We need an electric cargo drone for survey, power-line and mountain-supply crews. We build it as a specialist maker and sell through dealers, about 100 a year. It has to lift 60 kg and hover with that load for at least 15 minutes. Ready to fly with batteries, but without payload, it may weigh 95 kg at most, so that four people can carry it. If any one motor or any one battery dies, it must still get down under control with the load on.

Crews fly from small clearings, so everything, with the propellers turning, must stay within a 3.5 m square. They travel by van. Stripped for travel, the body must pass a 900 mm doorway, and two people should rig it in a field with hand tools. Their payload carriers already exist: four M8 screws on a 200 mm square, and a GX16 plug for power and CAN. Leave room underneath for a box 300 mm wide and 200 mm high. Expect light rain, 35 °C, and landings at up to 1 m/s fully loaded.

Dealers will list it at around $50,000, so I want to build it for $25,000. At our numbers we can't carry expensive tooling; keep all of it under $40,000. Dealers do the repairs, so whatever gets broken in the field should be something they can swap from stock.

## Design

**What has to be lifted, and on how many rotors**

I size at the limits: 95 kg plus 60 kg is 155 kg, or 380 N for each of four corners. The failure rule decides the layout. Four large single rotors are simplest, but when one stops its corner has nothing left. Eight rotors on eight arms survive that, but eight 1,290 mm propellers side by side in a ring need about 4.4 m of width. So I put two on each of four arms, one above and one below, turning opposite ways. The axes stand at ±848.5 mm, and 2 × 848.5 + 1,290 gives 2,987 mm over the blades.

The lower rotor works in the upper one's wash, so I count a pair as 1.6 rotors. At 2,700 rpm one rotor should lift 420 N for 21 N m; a pair then lifts 672 N and all four 2,688 N, or 274 kg. Hovering at 155 kg takes 21 × 380/672 = 11.9 N m per motor, at about 2,030 rpm. I choose direct-drive outrunners rated at 12 N m, with 23 N m for short peaks. No reducer is needed.

Diameter buys flight time, because hover power falls as the propeller grows. I expect about 144 kg in practice: 11 N m at 1,950 rpm on eight shafts is 18 kW, or about 20 kW from the batteries. Four packs of 51.8 V and 35 Ah hold 7.25 kWh, and 85% of that lasts 18 minutes. One-metre propellers would need 1.29 times the power and last 14, which fails.

The packs work in parallel. The hover takes about 390 A, so three carry it at 130 A each against their 175 A rating.

**Arms that come off without going soft**

The body is 678 mm wide. Arms folded alongside would add at least a 120 mm motor on each side, 918 mm in all, and a hinge would bring play into the most loaded joint. So each arm pulls out whole, with its motors and folding propellers. That also makes it a dealer's spare.

Full thrust puts 672 N × 0.736 m = 495 N m on the root. A milled 6061 housing between two core plates turns this into pull and push: 495 N m over 86.5 mm is 5.7 kN in each plate. A turned sleeve, bonded in the housing, holds the tube at two places 147 mm apart. At the mouth a threaded collar closes four collet fingers. At the inner end an M6 cross bolt draws the tube end down on the socket's floor, the way thrust presses it too. The bolt goes in from below through a hole in the belly, so the body stays shut during rigging. Power and signal plugs mate as the arm slides home, guided by a pin in a keyway.

Strength does not choose the tube; vibration does. It is 70 mm outside with a 4 mm wall, and 672 N × 0.60 m gives only 31 MPa at the collet. But 6.6 kg sits at the tip, and the rotors turn 34 times a second in the heaviest hover and 45 at most. With a rigid root and L = 0.736 m, √(3EI/mL³)/2π gives 41 Hz for carbon of 130 GPa and 65 Hz for 320 GPa. I buy the stiff grade. It is brittle, so a tube that has been struck is replaced.

At the tip, a milled block carries a motor plate above and below. Between them is an upright duct where the wash cools both speed controllers.

**A core of flat sheet**

The core is two laser-cut 7075 plates, 2.5 mm thick and 84 mm apart, with four bent 5052 channels between them. Carbon plates would be lighter, but the 95 kg limit does not demand them and the $25,000 does not favour them. Payload, legs and arms all bolt to this core. The payload hangs on four milled posts with open M8 threads on the 200 mm square, about 150 N each.

The legs are two bent loops of 40 × 3 mm aluminium tube, 776 mm over the skids. On shorter legs the lower blades would turn 200 mm above the ground, within reach of brush and stones; these hold them at about 300. Their struts lean out 32 degrees, which clears the payload box. At 155 kg a strut sees 380 N × 0.178 m = 68 N m for each g, or 22.5 MPa, against 240 MPa at yield. Bare skids would bear only 0.6 to 1 m/s, so two pads of soft rubber, 50 mm thick, are glued under each. A landing at 1 m/s brings 78 J, and the weight adds 30 J while the pads give 20 mm. That is 27 J for each pad: 1.4 kN on average and about 3 kN at the end, since rubber stiffens. Four times 3 kN is 8 g, or 180 MPa in the struts. Sprung legs would land more softly, but add joints and mass.

**A shell without expensive tools**

The shell carries none of the flight loads. It floats on rubber washers on four posts, so the core can flex without cracking it. Injection moulds this size would eat the tooling money. I form hull, cover, hood and nose panel from PC-ABS sheet over raised tools and trim them on a router. That asks for shapes that leave the tool, so the handle's recess has 25 degrees of draft. The fairings, cheeks and air scoops have undercuts or awkward seats and are printed in nylon powder. Metal pieces for the arms, four or eight to an aircraft, are milled or turned from bar or tube.

The rounded outline leaves about 50 mm between pod and upper blade tips. A fan in the belly draws air in through the scoops, whose slots stand above a sill against rain. The packs make 4 × (97.5 A)² × 15 mΩ ≈ 570 W. Over 18 minutes that warms 26 kg of cells by about 23 K even without air.

**Wiring, building and repair**

The packs feed a 750 A fuse, a latching contactor and two copper bars. The contactor needs no current to stay shut, so a lost plug does not drop the aircraft. Every motor has its own 100 A fuse. All arm leads run inside the tubes. The transmitter's kill switch opens the contactor without going through the flight controller.

Assembly starts on the lower plate: bars, arm housings, spars, receptacles and leads. The upper plate closes the core; then come switchgear, battery tray, hull, legs, panels and avionics. Arms are built separately and go in near the end, before the propellers. Four screws release the cover for a battery change, and the antenna plugs must be pulled too. That is slower than a hatch.

**Check against the brief**

- Payload 60 kg: met by calculation; thrust is 1.77 times weight at 155 kg. The motors then hover at 11.9 of their rated 12 N m, so their heat at 35 °C is to be tested.
- Hover 15 minutes: met by calculation at 144 kg, with 18. At 155 kg it isn't shown: about 16 leaves under a tenth for assumed propeller figures and thin air, hot or high. A thrust stand must measure the power, and the buyer name the altitude. Both times rely on packs of 275 Wh/kg. Ordinary cells of the same weight give about two thirds of the time and miss it.
- Mass 95 kg: met on estimate. My budget is 72 kg; adding up the pieces with the aluminium core gives nearer 84 kg.
- One battery dead: met on current at the 144 kg I expect, at 130 A per pack, or 160 A once they are run down. At 155 kg run-down packs would give about 180 A, just over their 175 A rating, though within their 350 A peak; the maker must say whether that lasts for the descent.
- One motor dead: to be tested. With the corners loaded alike, the partner must give 380 of its 420 N, at 19 N m and about 110 A. That is above the motor's 12 N m and the controller's 80 A continuous rating and slightly above the fuse's, so the descent must be prompt. The flight controller must shift load to the two neighbouring arms, which isn't set up yet: at 292 N here and diagonally opposite, where one rotor idles to balance the torques, and 468 N on those, no motor exceeds 14.6 N m, still above its rating, or about 75 A. Run-down packs raise that to about 92 A, above the controller's 80 A and just under the fuse's 100 A, so the test must include them, once it is known how long motor and controller bear this.
- 3.5 m square: met, 2,987 mm.
- 900 mm doorway: met, 776 mm with the arms off.
- Rigging by two people with hand tools: to be tested.
- Payload interface: met for the screws, four M8 on the 200 mm square. Whether the GX16's 1 A and pin order suit the existing carriers has to be asked. Box: met, with 333 mm under the lowest screw heads and 356 mm between the struts at post height.
- Landing at 1 m/s: met by calculation on both skids, with 180 of 240 MPa in the struts. One skid first isn't worked out; if it passes 240 MPa, the tubes must be thicker. A drop test, also onto one skid, has to confirm it.
- Light rain and 35 °C: to be tested. The motors are vented and the packs may approach 58 °C, or 61 °C at 155 kg; the makers have to name their limits.
- Build cost and tooling: not costed. Formed panels, printed fairings, flat plates and bought tubes serve them, but quotes must show it before release.
- Repairs from stock: met for arms, blades and legs, which unbolt. Missed for hull, hood, nose panel, windows, cheeks and fairings: they are glued to one another, so a dealer has to cut the bonds. These panels must be screwed on over rubber seals instead. The laps have to be worked out anew for that: they leave 0.1 mm for glue and none for a seal, and the 2 mm skins have nothing behind them to hold a screw.

Two weak spots remain. A softer arm root could bring the arm down to about 46 Hz, barely above top rotor speed. A rigid one leaves it at 65 Hz, where two blades beat in the expected hover (2 × 32.5 Hz); clearing that takes a wider tube as well. The core itself may twist at about 8 Hz and have other modes between 27 and 47 Hz, where the rotors run. So the core needs thicker plates or closed webs, and all these modes working out anew, before release. Each frame then needs a tap test. If it finds such a mode in or near the rotors' range, the core, the arm root or the tube, whichever gives, must be stiffened before flight. The lower blades turn about 300 mm above the ground. Tall brush still reaches them there, and a struck blade can throw splinters, so crews need short grass. Whether their clearings offer it is still to be asked; if not, the legs must grow.

The model that follows still has its panels glued. I hold back its release until they are screwed on and the core is stiffer, and for a stiffer arm root and a wider tube if the sums or the tap test demand them.

design.py (build123d, millimetres) builds the pieces and their assembly, and ends with product, the parts list, where each made piece names the folder of its shop programs. Its other words: bodies: what moves as one, the first standing still; joins: how the copies of a body hold; joints: a tree, each at 0 in the pose drawn; stops: copies that meet at the end of a range; cables: drawn only; order: each copy with the way it comes from, and how far; show: about six seconds of the product at work; carries: the load of its use; yearly: how many are made in a year; spec: the ratings, loads, sizes and flows of such a product; drives: what moves each axis; tools: tool points with their payload; balances: it walks, flies, swims or balances. Part 1 of 4:

FILE: design.py
"""Heavy-lift multirotor: four arms, eight rotors in coaxial pairs, a closed pod on two loop legs. The nose points to -y."""
import functools
import math

from build123d import *


# Layout
DIAGONAL = 2400
ROTOR_XY = DIAGONAL / 2 / math.sqrt(2)
ARM_Z = 355
ARM_SWEEP = 30  # from the cross axis
BLADE_POSE = 69.5
CORNERS = [(1, -1), (1, 1), (-1, 1), (-1, -1)]  # front right, rear right, rear left, front left

# Pod: height, half width, half length
POD_ROWS = [(238, 205, 545, 4), (239, 238, 580, 4), (266, 258, 610, 3.8), (335, 288, 634, 3.1), (410, 322, 645, 2.52), (452, 339, 650, 2.4), (482, 339, 650, 2.4),
            (560, 335, 606, 2.35), (612, 308, 524, 2.3), (654, 250, 420, 2.3), (682, 177, 322, 2.4), (706, 146, 250, 2.5), (723, 85, 140, 2.3), (727, 20, 35, 2)]
SKIN = 2
BOND = 0.1
UNDER = SKIN + BOND  # hull and windows lie one skin under cover, hood and fairings
INSIDE = UNDER + SKIN
PROUD = 0.6  # fairings, over the cover's surface
SEAM = 2
HULL_RIM, COVER_RIM = 466, 468
BELLY = POD_ROWS[0][0] + UNDER
HULL_STEP_Y, HULL_STEP_Z = -340, 385  # the hull's rim drops under the windows
NOTCH_U, NOTCHES = (-790, -640), [(122, 425), (90, 309)]  # for the arm sleeves: width and floor of the mouth and the seat
LEG_SLOT = (105, 226, 56)  # from x, to x, width
SLOT_COVER_T, SLOT_COVER_LAP, SLOT_COVER_END = 1, 8, 200
FAN_AT, FAN, FAN_PITCH, FAN_BORE, FAN_FLANGE = (0, 448), (120, 25), 105, 116, 4  # it draws the pod's air out through the belly
VENT_W, VENTS = 10, [(15 * k, length) for k, length in enumerate((64, 94, 108, 114, 108, 94, 64), -3)]  # from the fan's axis, length
KEY_HOLE, PAYLOAD_HOLE = 11, 26  # the first lie under the arm roots' screws, and drain the hull
PAYLOAD_SOCKET_AT, PAYLOAD_SOCKET_D = (0, -230), 16  # GX16
HOOD_SEAM = [(0, -556, 592, 0), (83, -553, 588, 220), (147, -529, 584, 130), (194, -486, 584, 120), (216, -443, 592, 100)]  # x, y, z, radius
HOOD_SIDE = [(225, -420, 597, 0), (217, -497, 554, 150), (187, -564, 509, 250), (160, -603, 471, 100), (135, -622, 425, 0)]
COVER_SIDE = [(236, -364, 12), (268, -341, 80), (298, -305, 10.5), (291, -374, 0), (289, -440, 0)]  # round the window, in plan
HOOD_TILT, HOOD_FOOT = 25, (0, -648, 425)
PANE_YAW, PANE_RISE, PANE_ROLL = 26, 34, 30
PANE_ORIGIN, PANE_SIZE = (589, -170, 307), (336, 162)  # along the pane's normal, length and width; its blank
SCOOP = [(118, -446, 8), (140, -440, 20), (163, -372, 200), (177, -257, 400), (179, -125, 8), (118, -125, 8)]
SCOOP_FLOOR, SCOOP_VANE, SCOOP_LAP, SCOOP_WALL = 630, 667, 10, 1.5
INLET, INLET_PITCH, INLET_COUNT, INLET_SILL = (26, 8), 11, 15, 8  # in each scoop's inner wall
PROW_SIDE = [(-703, 381), (-640, 266), (-580, 241), (-470, 241), (-470, 500), (-590, 500)]  # y, z
PROW_PLAN, PROW_FRONT, PROW_R = [(88, -720), (214.5, -490)], [(130, 241), (230, 281), (230, 520)], 15
NOSE_T, NOSE_TILT, NOSE_FOOT, NOSE_STEP_Z = 2.5, 6, (0, -552, 238), 370
NOSE = [(0, -650, 443, 0), (84, -645, 443, 30), (123, -624, 471, 8), (166, -600, 461, 30), (191, -575, 434, 3), (160, -602, 416, 120), (122, -658, 381, 50), (130, -642, 318, 45),
        (169, -590, 287, 150), (235, -500, 258, 0), (235, -500, 180, 0)]  # x, y, z, radius
RECESS_W, RECESS_TOP, RECESS_Y, RECESS_R, RECESS_DRAFT = 128, 287, -635, 12, 25
HANDLE_Z, HANDLE_SPAN, HANDLE_D, HANDLE_R, HANDLE_OUT, HANDLE_IN = 279, 100, 6, 10, 28, 14
HANDLE_PLATE, HANDLE_PLATE_DROP = (116, 17, 3), 1.5  # behind the nose panel
FAIRING = [(-88, 78, 6), (-150, 62, 30), (-205, 35, 20), (-190, -56, 20), (-30, -89, 80), (66, -78, 40), (70, 55, 40), (14, 96, 45)]  # across the arm, up from it
REAR_FAIRING = [(-75, -84, 45), (100, -84, 45), (100, 109, 15), (-75, 109, 15)]
FAIRING_TURN, REAR_FAIRING_TURN = (-35, 10), (25, 5)  # yaw and pitch of their own axes
CHEEK = [(40, 10, 0), (188, 10, 15), (198, 45, 30), (188, 110, 8), (112, 110, 30), (66, 101, 15), (40, 75, 0)]
FLARE = [(-680, 40), (-693, 46), (-707, 62), (-745, 80)]  # along the arm, radius
BUTTON_AT, BUTTON_YAW, BUTTON_PANEL = (295, -374, 404), 40, 3
FIN = [(260, 642, 0), (263, 655, 4), (286, 641, 40), (303, 626, 0), (329, 611, 2), (326, 605, 2), (306, 617, 0), (306, 604, 0), (275, 622, 0)]  # x, z
FIN_Y, FIN_L, FIN_HOLE_X, FIN_HOLE_Z, FIN_HOLE_D, ANTENNA_L = -40, 90, 280, 638, 6, 22
RAIL_L, RAIL_Z, RAIL_BACK = 240, (438, 505), 325
COVER_SCREW_Y, COVER_SCREW_Z = 105, 493
GASKET_Z, GASKET_BACK = (457, 478), 6
GASKET_LIP, HOOD_LIP = 1, 0.6  # how far the cover presses the two seals back: a fifth of their thickness

PLATE_T, CORE_H = 2.5, 84
CORE_LOW, CORE_HIGH = ARM_Z - CORE_H / 2, ARM_Z + CORE_H / 2
CORE_UNDER, CORE_TOP = CORE_LOW - PLATE_T, CORE_HIGH + PLATE_T
PLATE = [(0, 490, 0), (108, 490, 30), (183, 533, 10), (241, 432, 10), (224, 400, 40), (224, 322, 15), (122, 265, 60), (122, 0, 0)]
SHEET_T, SHEET_R, FLANGE = 1.5, 1.5, 26
PAYLOAD_SQUARE = 200  # four M8
SPAR_X, LEG_Y = PAYLOAD_SQUARE / 2, 350
SPAR_L, SPAR_BOLT_Y, TRAY_BOLT_Y, FLANGE_SCREW = 2 * LEG_Y - FLANGE - 2, (138, 300), 100, (85, 200)  # the last along the cross and the long spars
CROSS_L, LEG_BOLT_X = 436, (120, 205)
SPAR_HOLE, WAY_X, WAY_D = 52, 45, 40
SPACER_D, SPACER_WALL, SPACER_L = 12, 2.5, CORE_H - 2 * SHEET_T - 2 * BOND  # bonded between a spar's flanges, on pins through their holes
POST_D, POST_SPIGOT, POST_HOLE, HULL_POST = 18, 12, 15, (160, 455)  # the hull floats between rubber washers on the spigots, which take the screws' load
CUSHION, CUSHION_SQUEEZE, BELLY_WASHER = (20, POST_SPIGOT - 0.5, 3), 0.3, (20, 5.3, 1.5)  # a belly up to 3 thick squeezes the rubber by a quarter
PAYLOAD_POST, PAYLOAD_EAR, PAYLOAD_EAR_T, PAYLOAD_Z, PAYLOAD_THREAD = 16, 18, 8, 236, 20
HOUSING_U, HOUSING_W, HOUSING_BORE, HOUSING_RING, HOUSING_WALL, HOUSING_SCREW_V = (-840, -736), 85, 74, 18, 3, 35
RING_U = (HOUSING_U[0] + HOUSING_RING / 2, HOUSING_U[1] - HOUSING_RING / 2)
BUNG_BOLT_U, CROSS_BOLT_U = RING_U
KEY_PIN, KEYWAY_W, KEYWAY_DEPTH, KEYWAY_FLARE = (6, 10), 6.3, 3.5, (4, 8)  # the pin stands in the outer ring, square to the cross bolt

# Arm: u runs along it and is 0 at the rotor axis. The tube is held without play at both ends of its socket, by the collet and by the cross bolt, so that it bends with the sleeve.
# Each frame is tap-tested, and the blades are balanced pairs
TUBE_D, TUBE_WALL, TUBE_U = 70, 4, (-737, -135)  # high-modulus carbon, four plies in five along it and the rest at 45 degrees, ground to h9
TUBE_BORE, SOCKET_D = TUBE_D - 2 * TUBE_WALL, TUBE_D + 0.1
TUBE_SPIGOT_D, TUBE_SPIGOT_L, TIP_PIN_U, TIP_PIN = TUBE_BORE - 2 * BOND, 50, -160, (5, 8)  # bonded in both ends of the tube
TUBE_END_U, TUBE_END_D, TUBE_END_BORE, BULKHEAD_T = -775, TUBE_D - 0.05, 58, 3
CROSS_NUT_DROP, CROSS_NUT_WAY = TUBE_END_BORE / 2 + 0.5, 11.5  # the nut's seat under the arm's axis, and the hole that nut and punch go in by
SLEEVE_D, SLEEVE_U, SLEEVE_RELIEF = 76, (HOUSING_U[0], -594), 70.4
SLEEVE_BOSS_D, SLEEVE_BOSS_U = 83, (-698, -691)  # under the fairing
ARM_PLUG, ARM_PLUG_V, ARM_PLUG_NOSE, ARM_PLUG_FLANGE, ARM_RECEPTACLE_L = (16, 30, 28), 15, 12, 2, 35
BUNG_D, BUNG_WALL, BUNG_FLOOR, BUNG_DRAFT, LEAD_BUNG_T = 69.6, 3.2, 3, 0.5, 6
COLLET_PITCH, COLLET_U, COLLET_D, COLLET_CONE, COLLET_TIP = 1.5, -618, 73.6, 8, 72  # M76 x 1.5
SLIT_W, SLIT_L, COLLET_TRAVEL = 2, 22, 6  # the collar closes the fingers by 0.2 in diameter for each mm
COLLAR_D, COLLAR_U, COLLAR_R, COLLAR_THREAD = 90, (-638, -590), 4, 21
COLLAR_WALL = 2.5  # hollowed between thread and cone
BLOCK, BLOCK_U, BLOCK_R, BLOCK_WALL = 80, (TUBE_U[1], 49), 5, 3
BLOCK_BAYS, BAY_R, NECK_W, BLOCK_BORE = [(-119, -64), (-52, 43)], 8.5, 52, 55  # the air duct, and the room for the leads
BLOCK_SCREWS = [(u, v) for u in (-127, -58) for v in (-33, 33)]
MOUNT_T, MOUNT_END = 5, BLOCK_U[1] - 0.2
FOOT, FOOT_SCREW_V, FOOT_SCREW_DROP = (10, 62, 16), 25, 9  # under a motor plate's outer end
DUCT_U, DUCT = sum(BLOCK_BAYS[0]) / 2, (46, 50, 6)
LEAD_SLOT_U, LEAD_SLOT = -33, (24, 12)
END_T, END_RECESS, END_NOTCH, END_SCREWS, LIGHT, LIGHT_ROOM = 6, (52, 74, 1.5), (28, 0.8), (33, 14), (28, 56), (36, 66)
ESC_U, ESC_V, ESC_H, ESC_SCREWS = (BLOCK_BAYS[0][0] + 0.5, BLOCK_BAYS[0][1] - 0.5), (4, 36.5), 76, [(DUCT_U + u, 31) for u in (-12, 12)]
ESC_CHANNELS, ESC_CHANNEL_W, ESC_PITCH, ESC_THREAD = 9, 3.5, 4.75, 7
ESC_SOCKETS = {1: (21, -4), -1: (13, -4), 0: (14, -22)}  # plus, minus and signal in its outer end, across and up
LEAD_LANES, SIGNAL_LANE = (4.5, 11), 2.7  # between the two controllers: the power leads' heights, and the signal leads' place across
LEAD_LOOP, SIGNAL_LOOP_U = (5, 12, 21), -26  # in the bay: centre along and across, and radius

# Motor
MOTOR_D, MOTOR_H, MOTOR_BASE_D, MOTOR_PILOT, MOTOR_PCD = 120, 75, 82, 36, 60
SHAFT_D, BEARING_D, BEARING_W, BEARING_Z, TOWER_D = 15, 32, 9, (4, 53), 42  # ISO 15, size 6002
STATOR_D, STATOR_Z, SLOTS, POLES = 104, (20, 55), 24, 28
MOTOR_Z = BLOCK / 2 + MOUNT_T
HUB_Z = MOTOR_Z + MOTOR_H

# Propeller
PROP_D, PIVOT, ROOT_D, ROOT_T, WASHER_D, WASHER_T, FOLD = 1290, 45, 40, 12, 36, 1, 91.4
HUB_L, HUB_W, HUB_H, HUB_STOP, HUB_PCD, HUB_CLAMP_T, HUB_CLAMP_R, HUB_BORE = 130, 40, 18, 24.5, 32, 8, 4, 5
HUB_HOLLOW = (22, 26)  # under the clamp
BLADE_PLAY = 0.3  # more than root and washers stray
HUB_TOP = HUB_H + ROOT_T + 2 * WASHER_T + BLADE_PLAY
PIVOT_D, PIVOT_BORE, PIVOT_L, PIVOT_SEAT, BLADE_BUSH_D, NUT_SLOT = 12, 8.2, 20, 3, 14, (20, 13.2, 11)
WAVE_D, WAVE_BORE, WAVE_T, WAVE_H = 28, 20.3, 0.3, 0.9  # 40 N at this height: 0.2 N m on a blade
BLADE_Z = HUB_Z + HUB_H + WASHER_T + ROOT_T / 2
# span from the pivot, chord, pitch angle, thickness, and the straight edge's place across and up
BLADE_ROWS = [(12, 37, 0, 10, 18.5, 0), (26, 39, 2, 10.5, 19, 1), (48, 54, 16, 11, 21, 5), (78, 88, 25, 10.5, 25, 9), (112, 112, 26, 10, 28, 11), (160, 108, 20, 9, 29, 11),
              (240, 90, 13.5, 7.5, 28, 10), (340, 72, 10.5, 6, 24, 8), (450, 55, 8.5, 4.5, 19, 7), (545, 37, 7, 3, 13, 6), (PROP_D / 2 - PIVOT, 12, 6.5, 1.5, 6, 5)]

# Legs: 22.5 MPa in the struts for each g at full load if the skids slide freely, 240 at yield. Heights are drawn from the pod's own zero, and the ground lies LIFT under it
LEG_D, LEG_WALL, LEG_R, LEG_LEAN, STRUT, SKID_X, SKID_Z = 40, 3, 100, 32, 380, 368, -30
SKID_PAD, SKID_PAD_LIP, SKID_PAD_Y = (40, 60, 50), 10, 215  # width, length and thickness under the skid; how far it reaches up the skid's sides
LIFT = SKID_PAD[2] + LEG_D / 2 - SKID_Z  # raises the finished product onto its pads
BRACKET_W, BRACKET_DEPTH, BRACKET_X, BRACKET_FLANGE, LEG_PIN = 50, 45, (112, 213), 12, 20
LEG_SOCKET_D = LEG_D + 2 * BOND

# Supply and avionics
PACK, PACK_GAP, PAD_T, TRAY_H = (260, 120, 130), 2, 10, 25
TRAY = (2 * PACK[0] + 3 * PACK_GAP, 2 * PACK[1] + 3 * PACK_GAP)
PACK_Z, PLUG_Z = CORE_TOP + SHEET_T + PAD_T, 80
STRAP_X, STRAP_W = (150, 230), 25
BUS_X, BUS, BUS_FOOT, INSULATOR_H = (35, -50), (20, 240, 5), 110, 20  # plus, minus
BUS_BOLTS, LUG_SPLAY = list(range(-90, 91, 20)), (30, 45)  # the lugs' angle from the bars: on the fuse posts, on the bars
MOTOR_FUSE_L, MOTOR_FUSE_T, FUSE_POST_H = 30, 1, INSULATOR_H + BUS[2]
BUS_Z = CORE_LOW + INSULATOR_H
CONTACTOR_AT, CONTACTOR_H, CONTACTOR_EAR, STUD_X, FUSE_L = (0, -200), 62, 40, 14, 61
JUNCTION_AT = (CONTACTOR_AT[0] - STUD_X - FUSE_L, CONTACTOR_AT[1])
CONTACTOR_STUD, JUNCTION_STUD, FUSE_T = 16, 22, 2
FEED_Y, SENSOR_EAR = -290, 32
RESISTOR_AT, RESISTOR_L, RESISTOR_EARS = (68, -195), 70, [(10.7, 19.85), (-10.7, -19.85)]
HOLDERS, HOLDER = [(-95, -250), (95, -250)], (14, 44, 18)  # on the packs' side of the contactor, and on the bars' side
GUARD_R, GUARD_WALL, GUARD_Z, GUARD_LEG, GUARD_LEG_D, GUARD_FOOT = 38, 2, (23, 89), (-36, 31), 12, 3  # heights over the upper plate
DECK_Z, DECK_POST_D = 535, 10
DECK = [(0, -285, 0), (268, -285, 15), (268, -365, 30), (150, -495, 30), (0, -495, 0)]
DECK_POSTS, MAST_AT = [(150, -308), (-150, -308), (72, -476), (-72, -476)], (0, 440)
PILOT_AT, DAMPER_XY, DAMPER_H, DAMPER_THREAD, RADIO_AT = (0, -385), (32, 48), 15, 6, (222, -335)
WEIGHT_T = 3  # 0.31 kg with the flight controller, on 4 x 0.6 N/mm: 14 Hz
BOARD, BOARD_R, BOARD_AT, BOARD_HOLES = (130, 110, 1.6), 3, (0, -425), (59, 49)
BOARD_PLUGS = {"pack": (-45, 47), "arming": (-31, 47), "coil": (-13, 47), "stop": (6, 47), "precharge": (25, 47), "bus": (44, 47),
               "pilot": (0, -46), "pilot power A": (-30, -46), "pilot power B": (30, -46),
               "arm 1": (57, -33), "arm 2": (57, -15), "radio": (58, 1), "sensor": (58, 14), "payload": (57, 31),
               "arm 4": (-57, -33), "arm 3": (-57, -15), "receiver": (-58, 1), "packs": (-58, 15), "fan": (-57, 31)}
SMALL_PLUGS = ("sensor", "packs", "receiver", "radio")
SIGNAL_WAY, MAST_WAY, SIGNAL_WAY_D = (76, -392), (0, 412), 20
# Tubular cable lugs: wire section, stud, palm width and thickness, length overall, tube, bore, crimped length
LUG_SIZES = {"Arm lug": (10, 6, 11, 2, 26, 6.8, 4.8, 9), "Minus lug": (16, 6, 12, 2, 30, 7.5, 5.5, 11), "Plus lug": (16, 8, 13, 2, 30, 7.5, 5.5, 11),
             "Contactor lug": (35, 8, 16, 2.4, 39, 10.6, 8.2, 15), "Feed lug": (35, 6, 16, 2.4, 39, 10.6, 8.2, 15),
             "Stud tag": (2.5, 8, 13, 1.6, 26, 4.2, 2.6, 7), "Bus tag": (2.5, 6, 11, 1.6, 23, 4.2, 2.6, 7)}

# Screws: pitch, clearance hole, socket; head diameters of ISO 4762, ISO 7380 and ISO 10642
PITCH = {3: 0.5, 4: 0.7, 5: 0.8, 6: 1, 8: 1.25}
CLEAR = {3: 3.4, 4: 4.5, 5: 5.5, 6: 6.6, 8: 9}
KEY = {3: 2, 4: 2.5, 5: 3, 6: 4, 8: 5}
CAP_HEAD = {5: 8.5, 6: 10}
BUTTON_HEAD = {3: 5.7, 4: 7.6, 5: 9.5, 6: 10.5, 8: 14}
SUNK_HEAD = 2.24
WASHER_M6, WASHER_H = (12, 6.4), 1.6
NUTS = {4: (7, 3.2), 6: (10, 5.2), 8: (13, 6.8)}  # across flats, height

UP = (Align.CENTER, Align.CENTER, Align.MIN)
DOWN = (Align.CENTER, Align.CENTER, Align.MAX)


def heading(sx, sy, angle):
    """The compass angle of a direction that stands at this angle from the cross axis, in the corner sx, sy."""
    return sy * (angle if sx > 0 else 180 - angle)


ARMS = [Pos(sx * ROTOR_XY, sy * ROTOR_XY, ARM_Z) * Rot(0, 0, heading(sx, sy, ARM_SWEEP)) for sx, sy in CORNERS]
LEGS = [Rot(0, 0, turn) * Pos(SKID_X, 0, SKID_Z) * Rot(0, -LEG_LEAN, 0) for turn in (0, 180)]


def at(place, x=0.0, y=0.0, z=0.0):
    """A point of a placed piece, in the product's frame."""
    return (place * Pos(x, y, z)).position


def raised(point):
    """A drawn point, where it lies once the product stands on the ground."""
    return Vector(point) + (0, 0, LIFT)


def four(x, y):
    return [(sx * x, sy * y) for sx, sy in CORNERS]


def on_circle(diameter):
    return four(diameter / 2 / math.sqrt(2), diameter / 2 / math.sqrt(2))


def outline(corners):
    """A face from corners (x, y, radius)."""
    if sum(a[0] * b[1] - b[0] * a[1] for a, b in zip(corners, [*corners[1:], corners[0]])) < 0:
        corners = corners[::-1]
    points, ends, edges = [Vector(*c[:2]) for c in corners], [], []
    for before, corner, after, (_, _, *radius) in zip([points[-1], *points], points, [*points[1:], points[0]], corners):
        back, on = (before - corner).normalized(), (after - corner).normalized()
        setback = sum(radius) / math.tan(math.radians(back.get_angle(on)) / 2)
        ends.append((corner + back * setback, corner + on * setback, -back))
    for (start, end, way), (following, _, _) in zip(ends, [*ends[1:], ends[0]]):
        if (end - start).length > 1e-6:
            edges.append(Edge.make_tangent_arc(start, way, end))
        if (following - end).length > 1e-6:
            edges.append(Edge.make_line(end, following))
    return Face(Wire(edges))


def both_sides(half):
    """The corners of a whole outline from those of its right half; corners on the centre line drop out."""
    half = [c for c in half if c[0]]
    return half + [(-c[0], *c[1:]) for c in reversed(half)]


def grown(sketch, amount):
    return Face(sketch.outer_wire().offset_2d(amount)) if amount else sketch


def prism(sketch, plane, start, end):
    """The sketch, drawn on the plane and carried from start to end along its normal."""
    return Solid.extrude(plane.offset(start) * sketch.faces()[0], plane.z_dir * (end - start))


def room(x=(-800, 800), y=(-800, 800), z=(0, 800)):
    return Solid.make_box(x[1] - x[0], y[1] - y[0], z[1] - z[0], Plane((x[0], y[0], z[0])))


def turned(profile):
    """A half section (radius, z), to revolve about Z."""
    return Plane.XZ * outline(profile)


def tapped(size, depth):
    """A blind tapped hole at each current location; the core hole runs three pitches on."""
    Cylinder(size / 2, depth, align=DOWN, mode=Mode.SUBTRACT)
    Cylinder((size - PITCH[size]) / 2, depth + 3 * PITCH[size], align=DOWN, mode=Mode.SUBTRACT)


def sunk(size):
    """A countersunk clearance hole at each current location."""
    CounterSinkHole(CLEAR[size] / 2, SUNK_HEAD * size / 2, depth=12, counter_sink_angle=90)


def mirrored(piece):
    with BuildPart() as other:
        add(piece.mirror(Plane.YZ))
    return other.part


# ---------------------------------------------------------------- The pod's skin

def pod_ring(z, half_x, half_y, fullness, count=32):
    """Points round one level of the pod, from the tail."""
    ways = [(-math.sin(2 * math.pi * k / count), math.cos(2 * math.pi * k / count)) for k in range(count)]
    reach = [(abs(a) ** fullness + abs(b) ** fullness) ** (-1 / fullness) for a, b in ways]
    return [Vector(half_x * r * a, half_y * r * b, z) for (a, b), r in zip(ways, reach)]


@functools.cache
def pod(inset):
    """The pod as one smooth solid, its surface set in by the same amount everywhere."""
    rows = POD_ROWS
    for _ in range(2):  # round the corners between the rows
        cut = [tuple(u + (v - u) * t for u, v in zip(a, b)) for a, b in zip(rows, rows[1:]) for t in (0.25, 0.75)]
        rows = [rows[0], *cut[1:-1], rows[-1]]
    rings, levels = [pod_ring(*row) for row in rows], []
    for i, ring in enumerate(rings):
        points = []
        for k, point in enumerate(ring):
            out = Vector(0, 0, 1 if i else -1)
            if 0 < i < len(rings) - 1:
                up = (rings[i + 1][k] - point).normalized() + (point - rings[i - 1][k]).normalized()
                out = (ring[(k + 1) % len(ring)] - ring[k - 1]).cross(up).normalized()
            points.append(point - out * inset)
        levels.append(Wire([Edge.make_spline(points, periodic=True, parameters=list(range(len(ring) + 1)))]))
    return Solid.make_loft(levels)


@functools.cache
def layer(outer, inner):
    return pod(outer) - pod(inner)


def across(arm):
    """The plane across an arm at its rotor axis: x to the arm's left, y up, z outward."""
    return Plane(arm.position, x_dir=at(arm, y=1) - arm.position, z_dir=at(arm, x=1) - arm.position)


def round_arm(sketch, arm):
    return prism(sketch, across(arm), -790, -640)


@functools.cache
def cover_screw(side, y):
    """Where a cover screw meets the cover, square to it."""
    point, normal = max(pod(0).faces().sort_by(SortBy.AREA)[-1].find_intersection_points(Axis((0, side * y, COVER_SCREW_Z), (1, 0, 0))), key=lambda hit: hit[0].X)
    return Rot(0, 0, 90 - 90 * side) * Plane(point, z_dir=normal * math.copysign(1, normal.X)).location


COVER_SCREWS = [(side, y) for side in (1, -1) for y in (-COVER_SCREW_Y, COVER_SCREW_Y)]
BELLY_SCREWS, PAYLOAD_POSTS = four(*HULL_POST), four(SPAR_X, PAYLOAD_SQUARE / 2)
FAN_SCREWS = [(FAN_AT[0] + x, FAN_AT[1] + y) for x, y in four(FAN_PITCH / 2, FAN_PITCH / 2)]
HOOD_PLANE = Plane(Pos(HOOD_FOOT) * Rot(HOOD_TILT, 0, 0))
NOSE_PLANE = Plane(Pos(NOSE_FOOT) * Rot(90 + NOSE_TILT, 0, 0))
PANE_AXES = Rot(0, 0, -PANE_YAW) * Rot(0, -PANE_RISE, 0) * Rot(PANE_ROLL, 0, 0)
PANE_PLANE = Plane(at(PANE_AXES, *PANE_ORIGIN), x_dir=at(PANE_AXES, y=1), z_dir=at(PANE_AXES, x=1))
LEFT_PANE_PLANE = Plane(*[Vector(-v.X, v.Y, v.Z) for v in (PANE_PLANE.origin, -PANE_PLANE.x_dir, PANE_PLANE.z_dir)])
HANDLE = Plane((0, RECESS_Y, HANDLE_Z), x_dir=(1, 0, 0), z_dir=(0, -1, 0)).location
HANDLE_ENDS = [HANDLE * Pos(s * HANDLE_SPAN / 2, 0) for s in (1, -1)]
BUTTONS = [Pos(s * BUTTON_AT[0], *BUTTON_AT[1:]) * Rot(0, 0, heading(s, -1, BUTTON_YAW)) * Rot(0, 90, 0) for s in (1, -1)]


def belly_holes():
    """The round holes in the belly, by their diameter."""
    return {POST_HOLE: BELLY_SCREWS, PAYLOAD_HOLE: PAYLOAD_POSTS, KEY_HOLE: HOUSING_SCREWS + CROSS_BOLTS + BUNG_BOLTS, PAYLOAD_SOCKET_D + 0.4: [PAYLOAD_SOCKET_AT], CLEAR[4]: FAN_SCREWS}


def hull_openings():
    """The leg slots, air outlets and holes in the belly."""
    with BuildSketch() as openings:
        with Locations(*four((LEG_SLOT[0] + LEG_SLOT[1]) / 2, LEG_Y)):
            RectangleRounded(LEG_SLOT[1] - LEG_SLOT[0], LEG_SLOT[2], 8)
        for offset_y, length in VENTS:
            with Locations((FAN_AT[0], FAN_AT[1] + offset_y)):
                SlotOverall(length, VENT_W)
        for diameter, spots in belly_holes().items():
            with Locations(*spots):
                Circle(diameter / 2)
    return openings.sketch


def make_hull():
    notches = [arm * room(NOTCH_U, (-width / 2, width / 2), (floor - ARM_Z, 200)) for arm in ARMS for width, floor in NOTCHES]
    with BuildPart() as hull:
        add(layer(UNDER, INSIDE) & room(z=(0, HULL_RIM)))
        add([room(y=(-800, HULL_STEP_Y), z=(HULL_STEP_Z, 800)), *notches], mode=Mode.SUBTRACT)
        extrude(hull_openings(), amount=CORE_UNDER, dir=(0, 0, 1), mode=Mode.SUBTRACT)
    return hull.part


def cover_front():
    """In plan, what the cover leaves to the hood and the windows."""
    return outline(both_sides([(x, y, r) for x, y, _, r in HOOD_SEAM] + COVER_SIDE + [(COVER_SIDE[-1][0], -700, 0)]))


def scoop_plan(side=1):
    return outline([(side * x, y, r) for x, y, r in SCOOP])


def make_cover():
    with BuildPart() as cover:
        add(layer(0, SKIN) & room(z=(COVER_RIM, 800)))
        add([prism(plan, Plane.XY, 0, 800) for plan in (cover_front(), scoop_plan(1), scoop_plan(-1))], mode=Mode.SUBTRACT)
        with Locations((FIN_HOLE_X, FIN_Y, FIN_HOLE_Z), (-FIN_HOLE_X, FIN_Y, FIN_HOLE_Z)):
            Hole(FIN_HOLE_D / 2, 40)
        with Locations(*[cover_screw(*screw) for screw in COVER_SCREWS]):
            Hole(CLEAR[5] / 2, 5)
    return cover.part


def hood_plan():
    """The hood's outline, seen along its pull."""
    corners = [(HOOD_PLANE.to_local_coords(Vector(x, y, z)), r) for x, y, z, r in HOOD_SEAM + HOOD_SIDE]
    half = [(p.X, p.Y - SEAM * (k <= len(HOOD_SEAM)), r) for k, (p, r) in enumerate(corners)]
    return outline(both_sides(half + [(half[-1][0], -40, 0)]))


def make_hood():
    with BuildPart() as hood:
        add(HOOD_PLANE.to_local_coords(layer(0, SKIN) & prism(hood_plan(), HOOD_PLANE, 0, 300)))
    return hood.part


def make_hood_seal():
    """The rubber strip behind the seam between hood and cover, with a bead under the cover"""
    seam = [(x, y) for x, y, _, _ in HOOD_SEAM[:3]] + [(172, -506)]
    with BuildPart() as seal:
        for outer, inner, front, back, narrower in ((UNDER, INSIDE, -12, 14, 1), (SKIN - HOOD_LIP, UNDER + 1, 5, 12, 0.99)):
            band = both_sides([(narrower * x, y + back) for x, y in seam] + [(narrower * x, y + front) for x, y in reversed(seam)])
            add(layer(outer, inner) & prism(outline(band), Plane.XY, 520, 700))
    return seal.part


@functools.cache
def make_right_window():
    half_l, half_w = PANE_SIZE[0] / 2, PANE_SIZE[1] / 2
    with BuildPart() as pane:
        add(PANE_PLANE.to_local_coords(layer(UNDER, INSIDE) & PANE_PLANE.location * room((-half_l, half_l), (-half_w, half_w), (0, 100))))
    return pane.part


def make_left_window():
    return mirrored(make_right_window())


@functools.cache
def prow(inset):
    """The facets of the nose with rounded creases, as a solid that runs back into the pod."""
    views = ((PROW_SIDE, Plane.YZ), (both_sides(PROW_PLAN), Plane.XY), (both_sides(PROW_FRONT), Plane.XZ))
    side, plan, front = (prism(grown(outline(corners), -PROW_R), plane, -800, 800) for corners, plane in views)
    with BuildPart() as facets:
        add(side & plan & front)
        offset(amount=PROW_R - inset)
    return facets.part


def nose_body(inset):
    """Prow and pod as one, with the handle's recess. Below the step its inside lies on the hull, above it on the hood."""
    spread = [inset * math.tan(math.radians(45 - RECESS_DRAFT / 2)) + rise * math.tan(math.radians(RECESS_DRAFT)) for rise in (0, 40)]
    sections = [outline(both_sides([(RECESS_W / 2 + more, 200, 0), (RECESS_W / 2 + more, RECESS_TOP + more, RECESS_R + more)])) for more in spread]
    recess = Solid.make_loft([Plane.XZ.offset(rise - inset - RECESS_Y) * section.outer_wire() for rise, section in zip((0, 40), sections)], ruled=True)
    ahead = NOSE_PLANE.location * room((-400, 400), (-100, 500), (-10, 300))
    with BuildPart() as body:
        add(prow(inset) - recess)
        add(pod(inset - PROUD) & ahead)
        add(pod(-BOND - NOSE_T + inset) & ahead & room(z=(NOSE_STEP_Z - NOSE_T + inset, 800)))
    return body.part


def nose_plan():
    """The nose panel's outline, seen along its pull."""
    return outline(both_sides([(*tuple(NOSE_PLANE.to_local_coords(Vector(x, y, z)))[:2], r) for x, y, z, r in NOSE]))


def make_nose_panel():
    with BuildPart() as nose:
        add(NOSE_PLANE.to_local_coords((nose_body(0) & prism(nose_plan(), NOSE_PLANE, 0, 300)) - nose_body(NOSE_T)))
        with Locations(*[NOSE_PLANE.location.inverse() * place for place in HANDLE_ENDS]):
            Hole(CLEAR[6] / 2, 5)
    return nose.part


def make_handle():
    """Origin on the floor of its recess; it stands out along +z."""
    half = HANDLE_SPAN / 2
    with BuildPart() as handle:
        with BuildLine(Plane.XZ) as path:
            FilletPolyline((-half, -HANDLE_IN), (-half, HANDLE_OUT), (half, HANDLE_OUT), (half, -HANDLE_IN), radius=HANDLE_R)
        with BuildSketch(Plane((-half, 0, -HANDLE_IN))):
            Circle(HANDLE_D / 2)
        sweep(path=path.line)
    return handle.part


def handle_plate_plan():
    with BuildSketch() as plan:
        with Locations((0, -HANDLE_PLATE_DROP)):
            RectangleRounded(*HANDLE_PLATE[:2], 6)
        holes([(s * HANDLE_SPAN / 2, 0) for s in (1, -1)], CLEAR[6])
    return plan.sketch


def make_handle_plate():
    """It spreads the handle's load to the folds round the recess."""
    return flat(handle_plate_plan(), HANDLE_PLATE[2])


def fairing_place(yaw, pitch, side=1):
    return Rot(0, 0, side * yaw) * Rot(0, side * pitch, 0)


def fairing(corners, arm, turn):
    """A panel round an arm's root, flared up to the sleeve. In front it runs on over the prow's facet to the nose panel's seam."""
    (lip_u, lip_r), *_, (foot_u, _) = FLARE
    with BuildSketch(Plane.XZ) as section:
        with BuildLine():
            Spline(*[(r, u) for u, r in FLARE[:3]], tangents=((0.15, -1), (1, -0.7)))
            Polyline(FLARE[2][::-1], FLARE[3][::-1], (0, foot_u), (0, lip_u), (lip_r, lip_u))
        make_face()
    flare = across(arm).location * Solid.revolve(section.sketch.face(), 360, Axis.Z).rotate(Axis.Z, 90)
    with BuildPart() as panel:
        add(pod(-PROUD) & round_arm(outline(corners), arm))
        add(flare & round_arm(grown(outline(corners), -SEAM), arm))
        if corners is FAIRING:
            add(prow(0) & round_arm(outline(corners), arm))
            add([prow(NOSE_T), prism(grown(nose_plan(), SEAM), NOSE_PLANE, -SEAM, 300)], mode=Mode.SUBTRACT)
        add(flare.translate(across(arm).z_dir * -6) & prism(grown(outline(corners), -8), across(arm), -775, lip_u - 10), mode=Mode.SUBTRACT)
        add(pod(SKIN), mode=Mode.SUBTRACT)
        with Locations(across(arm).offset(lip_u)):
            Hole(SLEEVE_D / 2 + 0.3, 80)
    with BuildPart() as own:
        add(Plane(fairing_place(*turn)).to_local_coords(panel.part))
    return own.part


@functools.cache
def make_front_right_fairing():
    return fairing(FAIRING, ARMS[0], FAIRING_TURN)


def make_front_left_fairing():
    return mirrored(make_front_right_fairing())


@functools.cache
def make_rear_right_fairing():
    return fairing(REAR_FAIRING, ARMS[1], REAR_FAIRING_TURN)


def make_rear_left_fairing():
    return mirrored(make_rear_right_fairing())


@functools.cache
def make_right_cheek():
    """The raised plate behind a front fairing, with the seat of a push button."""
    with BuildPart() as cheek:
        add(pod(-BOND - NOSE_T) & round_arm(outline(CHEEK), ARMS[0]))
        add(round_arm(grown(outline(FAIRING), SEAM), ARMS[0]), mode=Mode.SUBTRACT)
        with Locations(BUTTONS[0]):
            Cylinder(17, 25, align=DOWN)
            Hole(9.6, 30)
        with Locations(BUTTONS[0] * Pos(0, 0, -BUTTON_PANEL)):
            Cylinder(15, 30, align=DOWN, mode=Mode.SUBTRACT)  # room for a socket on the nut
        add(pod(SKIN), mode=Mode.SUBTRACT)
    return cheek.part


def make_left_cheek():
    return mirrored(make_right_cheek())


@functools.cache
def make_right_scoop():
    """The air inlet in the cover's shoulder: a pocket with a vane, and slots over a sill that keeps the rain out; 3,150 mm2."""
    plan, back, (inner, outer) = scoop_plan(), SCOOP[-1][1], (SCOOP[-1][0], SCOOP[-2][0])
    with BuildPart() as scoop:
        add(layer(UNDER, INSIDE) & prism(grown(plan, SCOOP_LAP), Plane.XY, 560, 800))
        add(pod(UNDER + 0.7) & prism(grown(plan, SCOOP_WALL), Plane.XY, SCOOP_FLOOR - SCOOP_WALL, 800))
        add(prism(plan, Plane.XY, SCOOP_FLOOR, 800), mode=Mode.SUBTRACT)
        add(room((inner - 0.5, outer - 0.5), (back - 60, back + 0.5), (SCOOP_VANE, SCOOP_VANE + 3)))
        with BuildSketch(Plane.XZ.offset(-back)):
            with Locations(*[((inner + outer) / 2, SCOOP_VANE - drop) for drop in (3, 9)]):
                SlotOverall(42, 3)
        extrude(amount=5, both=True, mode=Mode.SUBTRACT)
        with BuildSketch(Plane.YZ.offset(inner)):
            with Locations(*[(back - INLET_PITCH * (k + 1), SCOOP_FLOOR + INLET_SILL + INLET[0] / 2) for k in range(INLET_COUNT)]):
                SlotOverall(*INLET, rotation=90)
        extrude(amount=SCOOP_WALL + 0.5, both=True, mode=Mode.SUBTRACT)
    return scoop.part


def make_left_scoop():
    return mirrored(make_right_scoop())


@functools.cache
def make_right_antenna_fin():
    with BuildPart() as fin:
        add(prism(outline(FIN), Plane.XZ, -FIN_Y - FIN_L / 2, -FIN_Y + FIN_L / 2))
        with BuildSketch(Plane.XY.offset(590)):
            with Locations((294, FIN_Y)):
                RectangleRounded(72, FIN_L - 2, 24)
        extrude(amount=80, mode=Mode.INTERSECT)
        add(pod(-BOND), mode=Mode.SUBTRACT)
        with Locations((FIN_HOLE_X, FIN_Y, FIN_HOLE_Z)):
            Cylinder(FIN_HOLE_D / 2, 20, align=DOWN, mode=Mode.SUBTRACT)  # for its antenna
    return fin.part


def make_left_antenna_fin():
    return mirrored(make_right_antenna_fin())


def make_cover_gasket():
    """A stepped rubber profile: its foot inside the hull's rim, its lip inside the cover, with a lead-in at the top."""
    levels = ((0, COVER_RIM), (INSIDE, GASKET_Z[1] + 2))
    taper = Solid.make_loft([(pod(inset) & room(z=(0, z))).faces().sort_by(Axis.Z)[-1].outer_wire() for inset, z in levels], ruled=True)
    with BuildPart() as gasket:
        add(layer(SKIN - GASKET_LIP, GASKET_BACK) & room(y=(HULL_STEP_Y + 50, 800), z=GASKET_Z))
        add(layer(0, INSIDE + BOND) & room(z=(GASKET_Z[0] - 5, HULL_RIM + BOND)), mode=Mode.SUBTRACT)
        add(room(z=(COVER_RIM + 1, GASKET_Z[1] + 1)) - taper, mode=Mode.SUBTRACT)
    return gasket.part


def make_cover_rail():
    """Bonded inside the hull's rim; it bridges the gasket and takes the cover's screws."""
    length, (low, high) = (-RAIL_L / 2, RAIL_L / 2), RAIL_Z
    with BuildPart() as rail:
        add(pod(INSIDE + BOND) & room((RAIL_BACK - 4, 400), length, (low, GASKET_Z[0] - 2)))
        add(room((RAIL_BACK - 4, RAIL_BACK), length, (low, high)))
        for y in (-COVER_SCREW_Y, COVER_SCREW_Y):
            add(pod(UNDER) & room((RAIL_BACK - 2, 400), (y - 12, y + 12), (GASKET_Z[1] + 3, high)))
            with Locations(cover_screw(1, y)):
                Hole(3, 13)
        with BuildSketch(Plane.YZ.offset(RAIL_BACK)):
            with Locations((0, high)):
                RectangleRounded(2 * COVER_SCREW_Y - 40, 2 * (high - GASKET_Z[0]), 20)
        extrude(amount=10, both=True, mode=Mode.SUBTRACT)
    return rail.part


# ---------------------------------------------------------------- The core: two plates, four spars, the arm housings

def plan_of(point):
    return point.X, point.Y


HOUSING_HOLES = [(u, s * HOUSING_SCREW_V) for u in RING_U for s in (-1, 1)]
HOUSING_SCREWS = [plan_of(at(arm, *spot)) for arm in ARMS for spot in HOUSING_HOLES]
CROSS_BOLTS, BUNG_BOLTS = ([plan_of(at(arm, u)) for arm in ARMS] for u in (CROSS_BOLT_U, BUNG_BOLT_U))
TRAY_BOLTS, SPAR_BOLTS = four(SPAR_X, TRAY_BOLT_Y), [spot for y in SPAR_BOLT_Y for spot in four(SPAR_X, y)]
PAYLOAD_SCREWS = [(x, y + ear) for x, y in PAYLOAD_POSTS for ear in (-PAYLOAD_EAR, PAYLOAD_EAR)]
FLANGE_SCREWS = four(SPAR_X, FLANGE_SCREW[1]) + four(FLANGE_SCREW[0], LEG_Y)
LEG_BOLTS = [spot for x in LEG_BOLT_X for spot in four(x, LEG_Y)]
INSULATORS = [(x, y) for x in BUS_X for y in (-BUS_FOOT, BUS_FOOT)]
BRANCHES = [(k, up) for arms in ((0, 3), (1, 2)) for up in (1, -1) for k in arms]  # each motor's arm and level, in their order along the bars
BRANCH_Y = dict(zip(BRANCHES, BUS_BOLTS[2:]))
FUSE_POSTS = {branch: (BUS_X[0] + CORNERS[branch[0]][0] * MOTOR_FUSE_L, y) for branch, y in BRANCH_Y.items()}
GUARD_SCREWS = [(GUARD_LEG[0], CONTACTOR_AT[1] + s * GUARD_LEG[1]) for s in (-1, 1)]
BOARD_POSTS = [(BOARD_AT[0] + x, BOARD_AT[1] + y) for x, y in four(*BOARD_HOLES)]
FEEDS = [(x, FEED_Y) for x in BUS_X]
CONTACTOR_SCREWS = [(CONTACTOR_AT[0], CONTACTOR_AT[1] + y) for y in (-CONTACTOR_EAR, CONTACTOR_EAR)]
SENSOR_SCREWS = [(FEEDS[0][0] + x, FEED_Y) for x in (-SENSOR_EAR, SENSOR_EAR)]
RESISTOR_SCREWS = [(RESISTOR_AT[0] + x, RESISTOR_AT[1] + y) for x, y in RESISTOR_EARS]
SIGNAL_WAYS = [SIGNAL_WAY, (-SIGNAL_WAY[0], SIGNAL_WAY[1]), MAST_WAY]
CLINCH_HOLE = {3: 4.2, 4: 5.4, 5: 6.4, 6: 8.7}


def holes(spots, diameter):
    with Locations(*spots):
        Circle(diameter / 2, mode=Mode.SUBTRACT)


def windows(spots, length, width, radius=15):
    with Locations(*spots):
        RectangleRounded(length, width, radius, mode=Mode.SUBTRACT)


def plate_plan(lower):
    quarter = [corner for corner in PLATE if corner[0] and corner[1]]
    with BuildSketch() as plan:
        add(outline(both_sides(quarter + [(x, -y, r) for x, y, r in reversed(quarter)])))
        holes(HOUSING_SCREWS + SPAR_BOLTS + LEG_BOLTS, CLEAR[6])
        holes(FLANGE_SCREWS, CLEAR[5])
        holes(BUNG_BOLTS, CLEAR[6] if lower else CLINCH_HOLE[6])
        if lower:
            holes([*CROSS_BOLTS, *INSULATORS, *FUSE_POSTS.values(), *BELLY_SCREWS, *PAYLOAD_SCREWS], CLEAR[6])
            windows([(-43, 0)], 64, 170)
            windows([(0, -228), (0, 228)], 150, 186)
            windows([(0, -415), (0, 415)], 120, 60)
        else:
            windows([(0, 0)], 150, 260)
            windows([(0, 235)], 150, 180)
            holes([*DECK_POSTS, MAST_AT, *TRAY_BOLTS], CLEAR[5])
            holes(BOARD_POSTS, CLEAR[3])
            holes([JUNCTION_AT], CLEAR[6])
            holes(CONTACTOR_SCREWS, CLINCH_HOLE[5])
            holes(SENSOR_SCREWS + GUARD_SCREWS, CLINCH_HOLE[4])
            holes(RESISTOR_SCREWS, CLINCH_HOLE[3])
            holes(FEEDS, WAY_D)
            holes(SIGNAL_WAYS, SIGNAL_WAY_D)
    return plan.sketch


def flat(plan, thickness):
    with BuildPart() as sheet:
        extrude(plan, amount=thickness, dir=(0, 0, 1))
    return sheet.part


def make_lower_plate():
    return flat(plate_plan(True), PLATE_T)


def make_upper_plate():
    return flat(plate_plan(False), PLATE_T)


def paired(*sizes):
    """Holes (place, diameter) on both sides of a spar's middle."""
    return [(s * x, diameter) for x, diameter in sizes for s in (-1, 1)]


LONG_SPAR = dict(length=SPAR_L, ways=[(78 * (k - 3.5), SPAR_HOLE) for k in range(8)],
                 bolts=paired(*[(y, CLEAR[6]) for y in SPAR_BOLT_Y], (TRAY_BOLT_Y, CLINCH_HOLE[5]), (FLANGE_SCREW[1], CLINCH_HOLE[5]), *[(PAYLOAD_SQUARE / 2 + s * PAYLOAD_EAR, CLINCH_HOLE[6]) for s in (-1, 1)]))
CROSS_SPAR = dict(length=CROSS_L, ways=paired((WAY_X, WAY_D)), bolts=paired(*[(x, CLEAR[6]) for x in LEG_BOLT_X], (FLANGE_SCREW[0], CLINCH_HOLE[5])))  # its web is whole over the legs

def spar(length, bolts, ways):
    """A channel along x; its web lies on z = 0 and its flanges rise."""
    half, outer = CORE_H / 2, SHEET_R + SHEET_T
    section = outline(both_sides([(half, 0, outer), (half, FLANGE, 0), (half - SHEET_T, FLANGE, 0), (half - SHEET_T, SHEET_T, SHEET_R)]))
    with BuildPart() as channel:
        extrude(Plane.YZ * section, amount=length / 2, both=True)
        for x, diameter in ways:
            with Locations((x, 0, 0)):
                Hole(diameter / 2, 5)
        for x, diameter in bolts:
            with Locations(Plane.XZ), Locations((x, FLANGE / 2)):
                Hole(diameter / 2, CORE_H)
    return channel.part


def make_long_spar():
    return spar(**LONG_SPAR)


def make_cross_spar():
    return spar(**CROSS_SPAR)


def ring(outer, bore, height):
    with BuildPart() as part:
        Cylinder(outer / 2, height, align=UP)
        Hole(bore / 2, height + 1)
    return part.part


def make_spacer():
    return ring(SPACER_D, SPACER_D - 2 * SPACER_WALL, SPACER_L)


POST_SPIGOT_L, POST_Z = SKIN + 2 * (CUSHION[2] - CUSHION_SQUEEZE), BELLY - CUSHION[2] + CUSHION_SQUEEZE


def post_side(diameter, length, spigot=None):
    r = diameter / 2
    foot = [(spigot / 2 - 0.5, 0), (spigot / 2, 0.5), (spigot / 2, POST_SPIGOT_L), (r, POST_SPIGOT_L)] if spigot else [(r - 0.5, 0), (r, 0.5)]
    return [*foot, (r, length - 0.5), (r - 0.5, length)]


def post(diameter, length, low, high, spigot=None):
    """A round post with a tapped hole (size, depth) in each end."""
    with BuildPart() as part:
        revolve(turned([(0, 0), *post_side(diameter, length, spigot), (0, length)]), Axis.Z)
        with Locations(Rot(180, 0, 0)):
            tapped(*low)
        with Locations((0, 0, length)):
            tapped(*high)
    return part.part


BELLY_POST, DECK_POST = (POST_D, CORE_UNDER - POST_Z, (5, 14), (6, 14), POST_SPIGOT), (DECK_POST_D, DECK_Z - CORE_TOP, (5, 12), (5, 12))


def make_belly_post():
    """It carries the shell alone; its upper screw is the larger, so that the lower one cannot turn it."""
    return post(*BELLY_POST)


def make_deck_post():
    return post(*DECK_POST)


PAYLOAD_POST_L = CORE_UNDER - PAYLOAD_Z


def payload_post_side():
    """Two ears under a long spar, and a stem that passes through the belly."""
    reach = PAYLOAD_EAR + 8
    return outline(both_sides([(reach, 0, 0), (reach, -PAYLOAD_EAR_T, 1), (PAYLOAD_POST / 2, -PAYLOAD_EAR_T, 4.5), (PAYLOAD_POST / 2, -PAYLOAD_POST_L, 1)]))


def make_payload_post():
    """Its M8 is left open for the payload."""
    with BuildPart() as bracket:
        extrude(Plane.YZ * payload_post_side(), amount=PAYLOAD_POST / 2, both=True)
        with Locations((0, -PAYLOAD_EAR, 0), (0, PAYLOAD_EAR, 0)):
            Hole(CLEAR[6] / 2, PAYLOAD_EAR_T + 1)
        with Locations(Pos(0, 0, -PAYLOAD_POST_L) * Rot(180, 0, 0)):
            tapped(8, PAYLOAD_THREAD)
    return bracket.part


HOUSING_BAY = (HOUSING_U[0] + HOUSING_RING, HOUSING_U[1] - HOUSING_RING, HOUSING_W - 2 * HOUSING_WALL)


def bay_plan(start, end, width=BLOCK - 2 * BLOCK_WALL):
    return outline([((start + end) / 2 + x, y, BAY_R) for x, y in four((end - start) / 2, width / 2)])


def make_arm_housing():
    """Two rings round the sleeve and two walls between them, which turn the arm's 500 N m into pull and push in the plates."""
    length = HOUSING_U[1] - HOUSING_U[0]
    with BuildPart() as housing:
        with Locations((sum(HOUSING_U) / 2, 0)):
            Box(length, HOUSING_W, CORE_H)
        extrude(bay_plan(*HOUSING_BAY), amount=CORE_H, both=True, mode=Mode.SUBTRACT)
        with Locations(Plane.YZ.offset(HOUSING_U[1])):
            Hole(HOUSING_BORE / 2, length)
            Cone(HOUSING_BORE / 2 - 0.5, HOUSING_BORE / 2 + 0.5, 1, align=DOWN, mode=Mode.SUBTRACT)
        with Locations((BUNG_BOLT_U, 0)):
            Hole(CLEAR[6] / 2, CORE_H)
        with Locations((CROSS_BOLT_U, 0, -CORE_H / 2)):
            Hole(CLEAR[6] / 2, CORE_H / 2)
        with Locations(Plane.XZ.offset(-HOUSING_W / 2)), Locations((CROSS_BOLT_U, 0)):
            Hole(KEY_PIN[0] / 2, KEY_PIN[1])
        for flip in (0, 180):
            with Locations(Rot(flip, 0, 0) * Pos(0, 0, CORE_H / 2)), Locations(*HOUSING_HOLES):
                tapped(6, 12)
    return housing.part


# ---------------------------------------------------------------- Legs

def make_leg():
    """The skid lies along y and the struts rise along z."""
    with BuildPart() as leg:
        with BuildLine(Plane.YZ) as path:
            FilletPolyline((-LEG_Y, STRUT), (-LEG_Y, 0), (LEG_Y, 0), (LEG_Y, STRUT), radius=LEG_R)
        with BuildSketch(Plane((0, -LEG_Y, STRUT))):
            Circle(LEG_D / 2)
            Circle(LEG_D / 2 - LEG_WALL, mode=Mode.SUBTRACT)
        sweep(path=path.line)
        with Locations(Plane.XZ), Locations((0, STRUT - LEG_PIN)):
            Hole(3.1, 2 * LEG_Y)
    return leg.part


LEG_SEAT = Pos(0, 0, -CORE_UNDER) * LEGS[0] * Pos(0, 0, STRUT)  # the strut's end, seen from the bracket's top face


def bracket_side():
    """The leg bracket from the front: a flange, and a boss round the strut."""
    (inner, outer), lean = BRACKET_X, math.tan(math.radians(LEG_LEAN))
    lip = at(LEG_SEAT, x=-BRACKET_W / 2, z=-BRACKET_DEPTH)
    return outline([(inner, 0, 0), (inner, -BRACKET_FLANGE, 2), (lip.X - (-BRACKET_FLANGE - lip.Z) * lean, -BRACKET_FLANGE, 7), (lip.X, lip.Z, 2), (outer, lip.Z + (outer - lip.X) * lean, 2), (outer, 0, 0)])


def make_leg_bracket():
    with BuildPart() as bracket:
        extrude(Plane.XZ * bracket_side(), amount=BRACKET_W / 2, both=True)
        with Locations(LEG_SEAT):
            Cylinder(LEG_SOCKET_D / 2, BRACKET_DEPTH + 1, align=DOWN, mode=Mode.SUBTRACT)
            Hole(LEG_D / 2 - 4, 40)
        with Locations(LEG_SEAT * Pos(0, 0, -BRACKET_DEPTH - 0.5)):
            Cone(LEG_SOCKET_D / 2 + 1, LEG_SOCKET_D / 2 - 0.5, 1.5, align=UP, mode=Mode.SUBTRACT)
        with Locations(LEG_SEAT * Pos(0, 0, -LEG_PIN) * Rot(90, 0, 0)):
            Hole(3, BRACKET_W)
        with Locations((LEG_BOLT_X[0], 0, 0)):
            Hole(3, BRACKET_FLANGE + 1)
        with Locations((LEG_BOLT_X[1], 0, 0)):
            tapped(6, 14)
    return bracket.part


def slot_cover_corners():
    """Along x from the pod's middle, with a notch for the strut."""
    lean, half, notch = math.radians(LEG_LEAN), LEG_SLOT[2] / 2 + SLOT_COVER_LAP, LEG_D / 2 + 1
    strut = round(SKID_X - (BELLY - SKID_Z) * math.tan(lean) - notch / math.cos(lean))
    side = [(LEG_SLOT[0] - SLOT_COVER_LAP, half, 10), (SLOT_COVER_END, half, 3), (SLOT_COVER_END, notch, 3), (strut, notch, LEG_D / 2)]
    return [(x, -y, r) for x, y, r in side] + side[::-1]


def make_slot_cover():
    """Taped under the belly, it shuts the slot that a leg's bracket goes in by, so that the fan draws through the scoops."""
    return flat(outline(slot_cover_corners()), SLOT_COVER_T)


def make_skid_pad():
    """Soft rubber, 40 Shore A, grooved for the skid; it stands on z = 0. It gives 20 mm in a landing at 1 m/s."""
    width, length, thick = SKID_PAD
    with BuildPart() as pad:
        Box(width, length, thick + SKID_PAD_LIP, align=UP)
        with Locations(Plane.XZ), Locations((0, thick + LEG_D / 2)):
            Hole(LEG_SOCKET_D / 2, length)
    return pad.part


# ---------------------------------------------------------------- Arms

def make_arm_tube():
    """A length of carbon tube. The tip's pin holes are drilled through it into the block's, after bonding."""
    with BuildPart() as tube:
        with BuildSketch(Plane.YZ.offset(TUBE_U[0])):
            Circle(TUBE_D / 2)
            Circle(TUBE_BORE / 2, mode=Mode.SUBTRACT)
        extrude(amount=TUBE_U[1] - TUBE_U[0])
        with Locations((TIP_PIN_U, 0)):
            Hole(TIP_PIN[0] / 2, TUBE_D)
    return tube.part


PLUG_PAIR, PLUG_SLOT = [(ARM_PLUG_V, 0), (-ARM_PLUG_V, 0)], (ARM_PLUG[0] + 0.4, ARM_PLUG[1] + 0.4, 4)
TUBE_END_HEAD = TUBE_U[0] - TUBE_END_U
TUBE_END_L = TUBE_END_HEAD + TUBE_SPIGOT_L
TUBE_END_NOSE = [(TUBE_END_D / 2 - 1, 0), (TUBE_END_D / 2, 3), (TUBE_END_D / 2, TUBE_END_HEAD)]
TUBE_END_SPIGOT = [(TUBE_SPIGOT_D / 2 - 0.5, TUBE_END_L), (TUBE_SPIGOT_D / 2, TUBE_END_L - 1), (TUBE_SPIGOT_D / 2, TUBE_END_HEAD)]


def keyway_plan():
    """Across the arm and along it, from the tube end's face; its mouth flares."""
    half, (wider, deep), end = KEYWAY_W / 2, KEYWAY_FLARE, CROSS_BOLT_U - TUBE_END_U + KEY_PIN[0] / 2 + 2
    return outline(both_sides([(half + wider, -8, 3), (half + wider, 0, 3), (half, deep, 3), (half, end, 3)]))


def make_tube_end():
    """Bonded in the tube's root, along z from its face; y is up. Its keyway takes the pin 17 mm before the plugs meet; its bulkhead bears their flanges.
    By a clinch nut in its lower wall the cross bolt draws it down on the socket's floor, the way that thrust presses it too.
    It is drawn centred, just off that floor"""
    with BuildPart() as end:
        revolve(turned([(0, 0), *TUBE_END_NOSE, *TUBE_END_SPIGOT[::-1], (TUBE_END_BORE / 2, TUBE_END_L), (TUBE_END_BORE / 2, BULKHEAD_T), (0, BULKHEAD_T)]), Axis.Z)
        with BuildSketch():
            with Locations(*PLUG_PAIR):
                RectangleRounded(*PLUG_SLOT)
        extrude(amount=BULKHEAD_T, mode=Mode.SUBTRACT)
        extrude(Plane.YZ.offset(TUBE_END_D / 2 - KEYWAY_DEPTH) * keyway_plan(), amount=KEYWAY_DEPTH + 1, dir=(1, 0, 0), mode=Mode.SUBTRACT)
        with Locations(Pos(0, TUBE_END_D / 2, CROSS_BOLT_U - TUBE_END_U) * Rot(-90, 0, 0)):
            CounterBoreHole(CLINCH_HOLE[6] / 2, CROSS_NUT_WAY / 2, TUBE_END_D / 2 + CROSS_NUT_DROP, TUBE_D)
    return end.part


SLEEVE_L = SLEEVE_U[1] - SLEEVE_U[0]
SLEEVE_SEAT = TUBE_END_U - SLEEVE_U[0]
SPIGOT_D, SPIGOT_L = HOUSING_BORE - 0.1, HOUSING_U[1] - HOUSING_U[0]
SLEEVE_THREAD = (COLLAR_U[0] - SLEEVE_U[0] - COLLET_TRAVEL, COLLET_U - SLEEVE_U[0] - (SLEEVE_D - COLLET_D) / 2)
SLEEVE_SPIGOT = [(SPIGOT_D / 2 - 0.5, 0), (SPIGOT_D / 2, 0.5), (SPIGOT_D / 2, SPIGOT_L), (SLEEVE_BOSS_D / 2, SPIGOT_L)]
SLEEVE_COLLET = [(COLLET_TIP / 2, SLEEVE_L), (COLLET_D / 2, SLEEVE_L - COLLET_CONE), (COLLET_D / 2, COLLET_U - SLEEVE_U[0]), (SLEEVE_D / 2, SLEEVE_THREAD[1]),
                 (SLEEVE_D / 2, SLEEVE_BOSS_U[1] - SLEEVE_U[0]), (SLEEVE_BOSS_D / 2, SLEEVE_BOSS_U[0] - SLEEVE_U[0])]
SLEEVE_SOCKET = [(SOCKET_D / 2 + 0.5, SLEEVE_L), (SOCKET_D / 2, SLEEVE_L - 1), (SOCKET_D / 2, SLEEVE_SEAT - 2)]
SLEEVE_BACK = [(SLEEVE_RELIEF / 2 + 0.5, 0), (SLEEVE_RELIEF / 2, 0.5), (SLEEVE_RELIEF / 2, SLEEVE_SEAT - 3)]
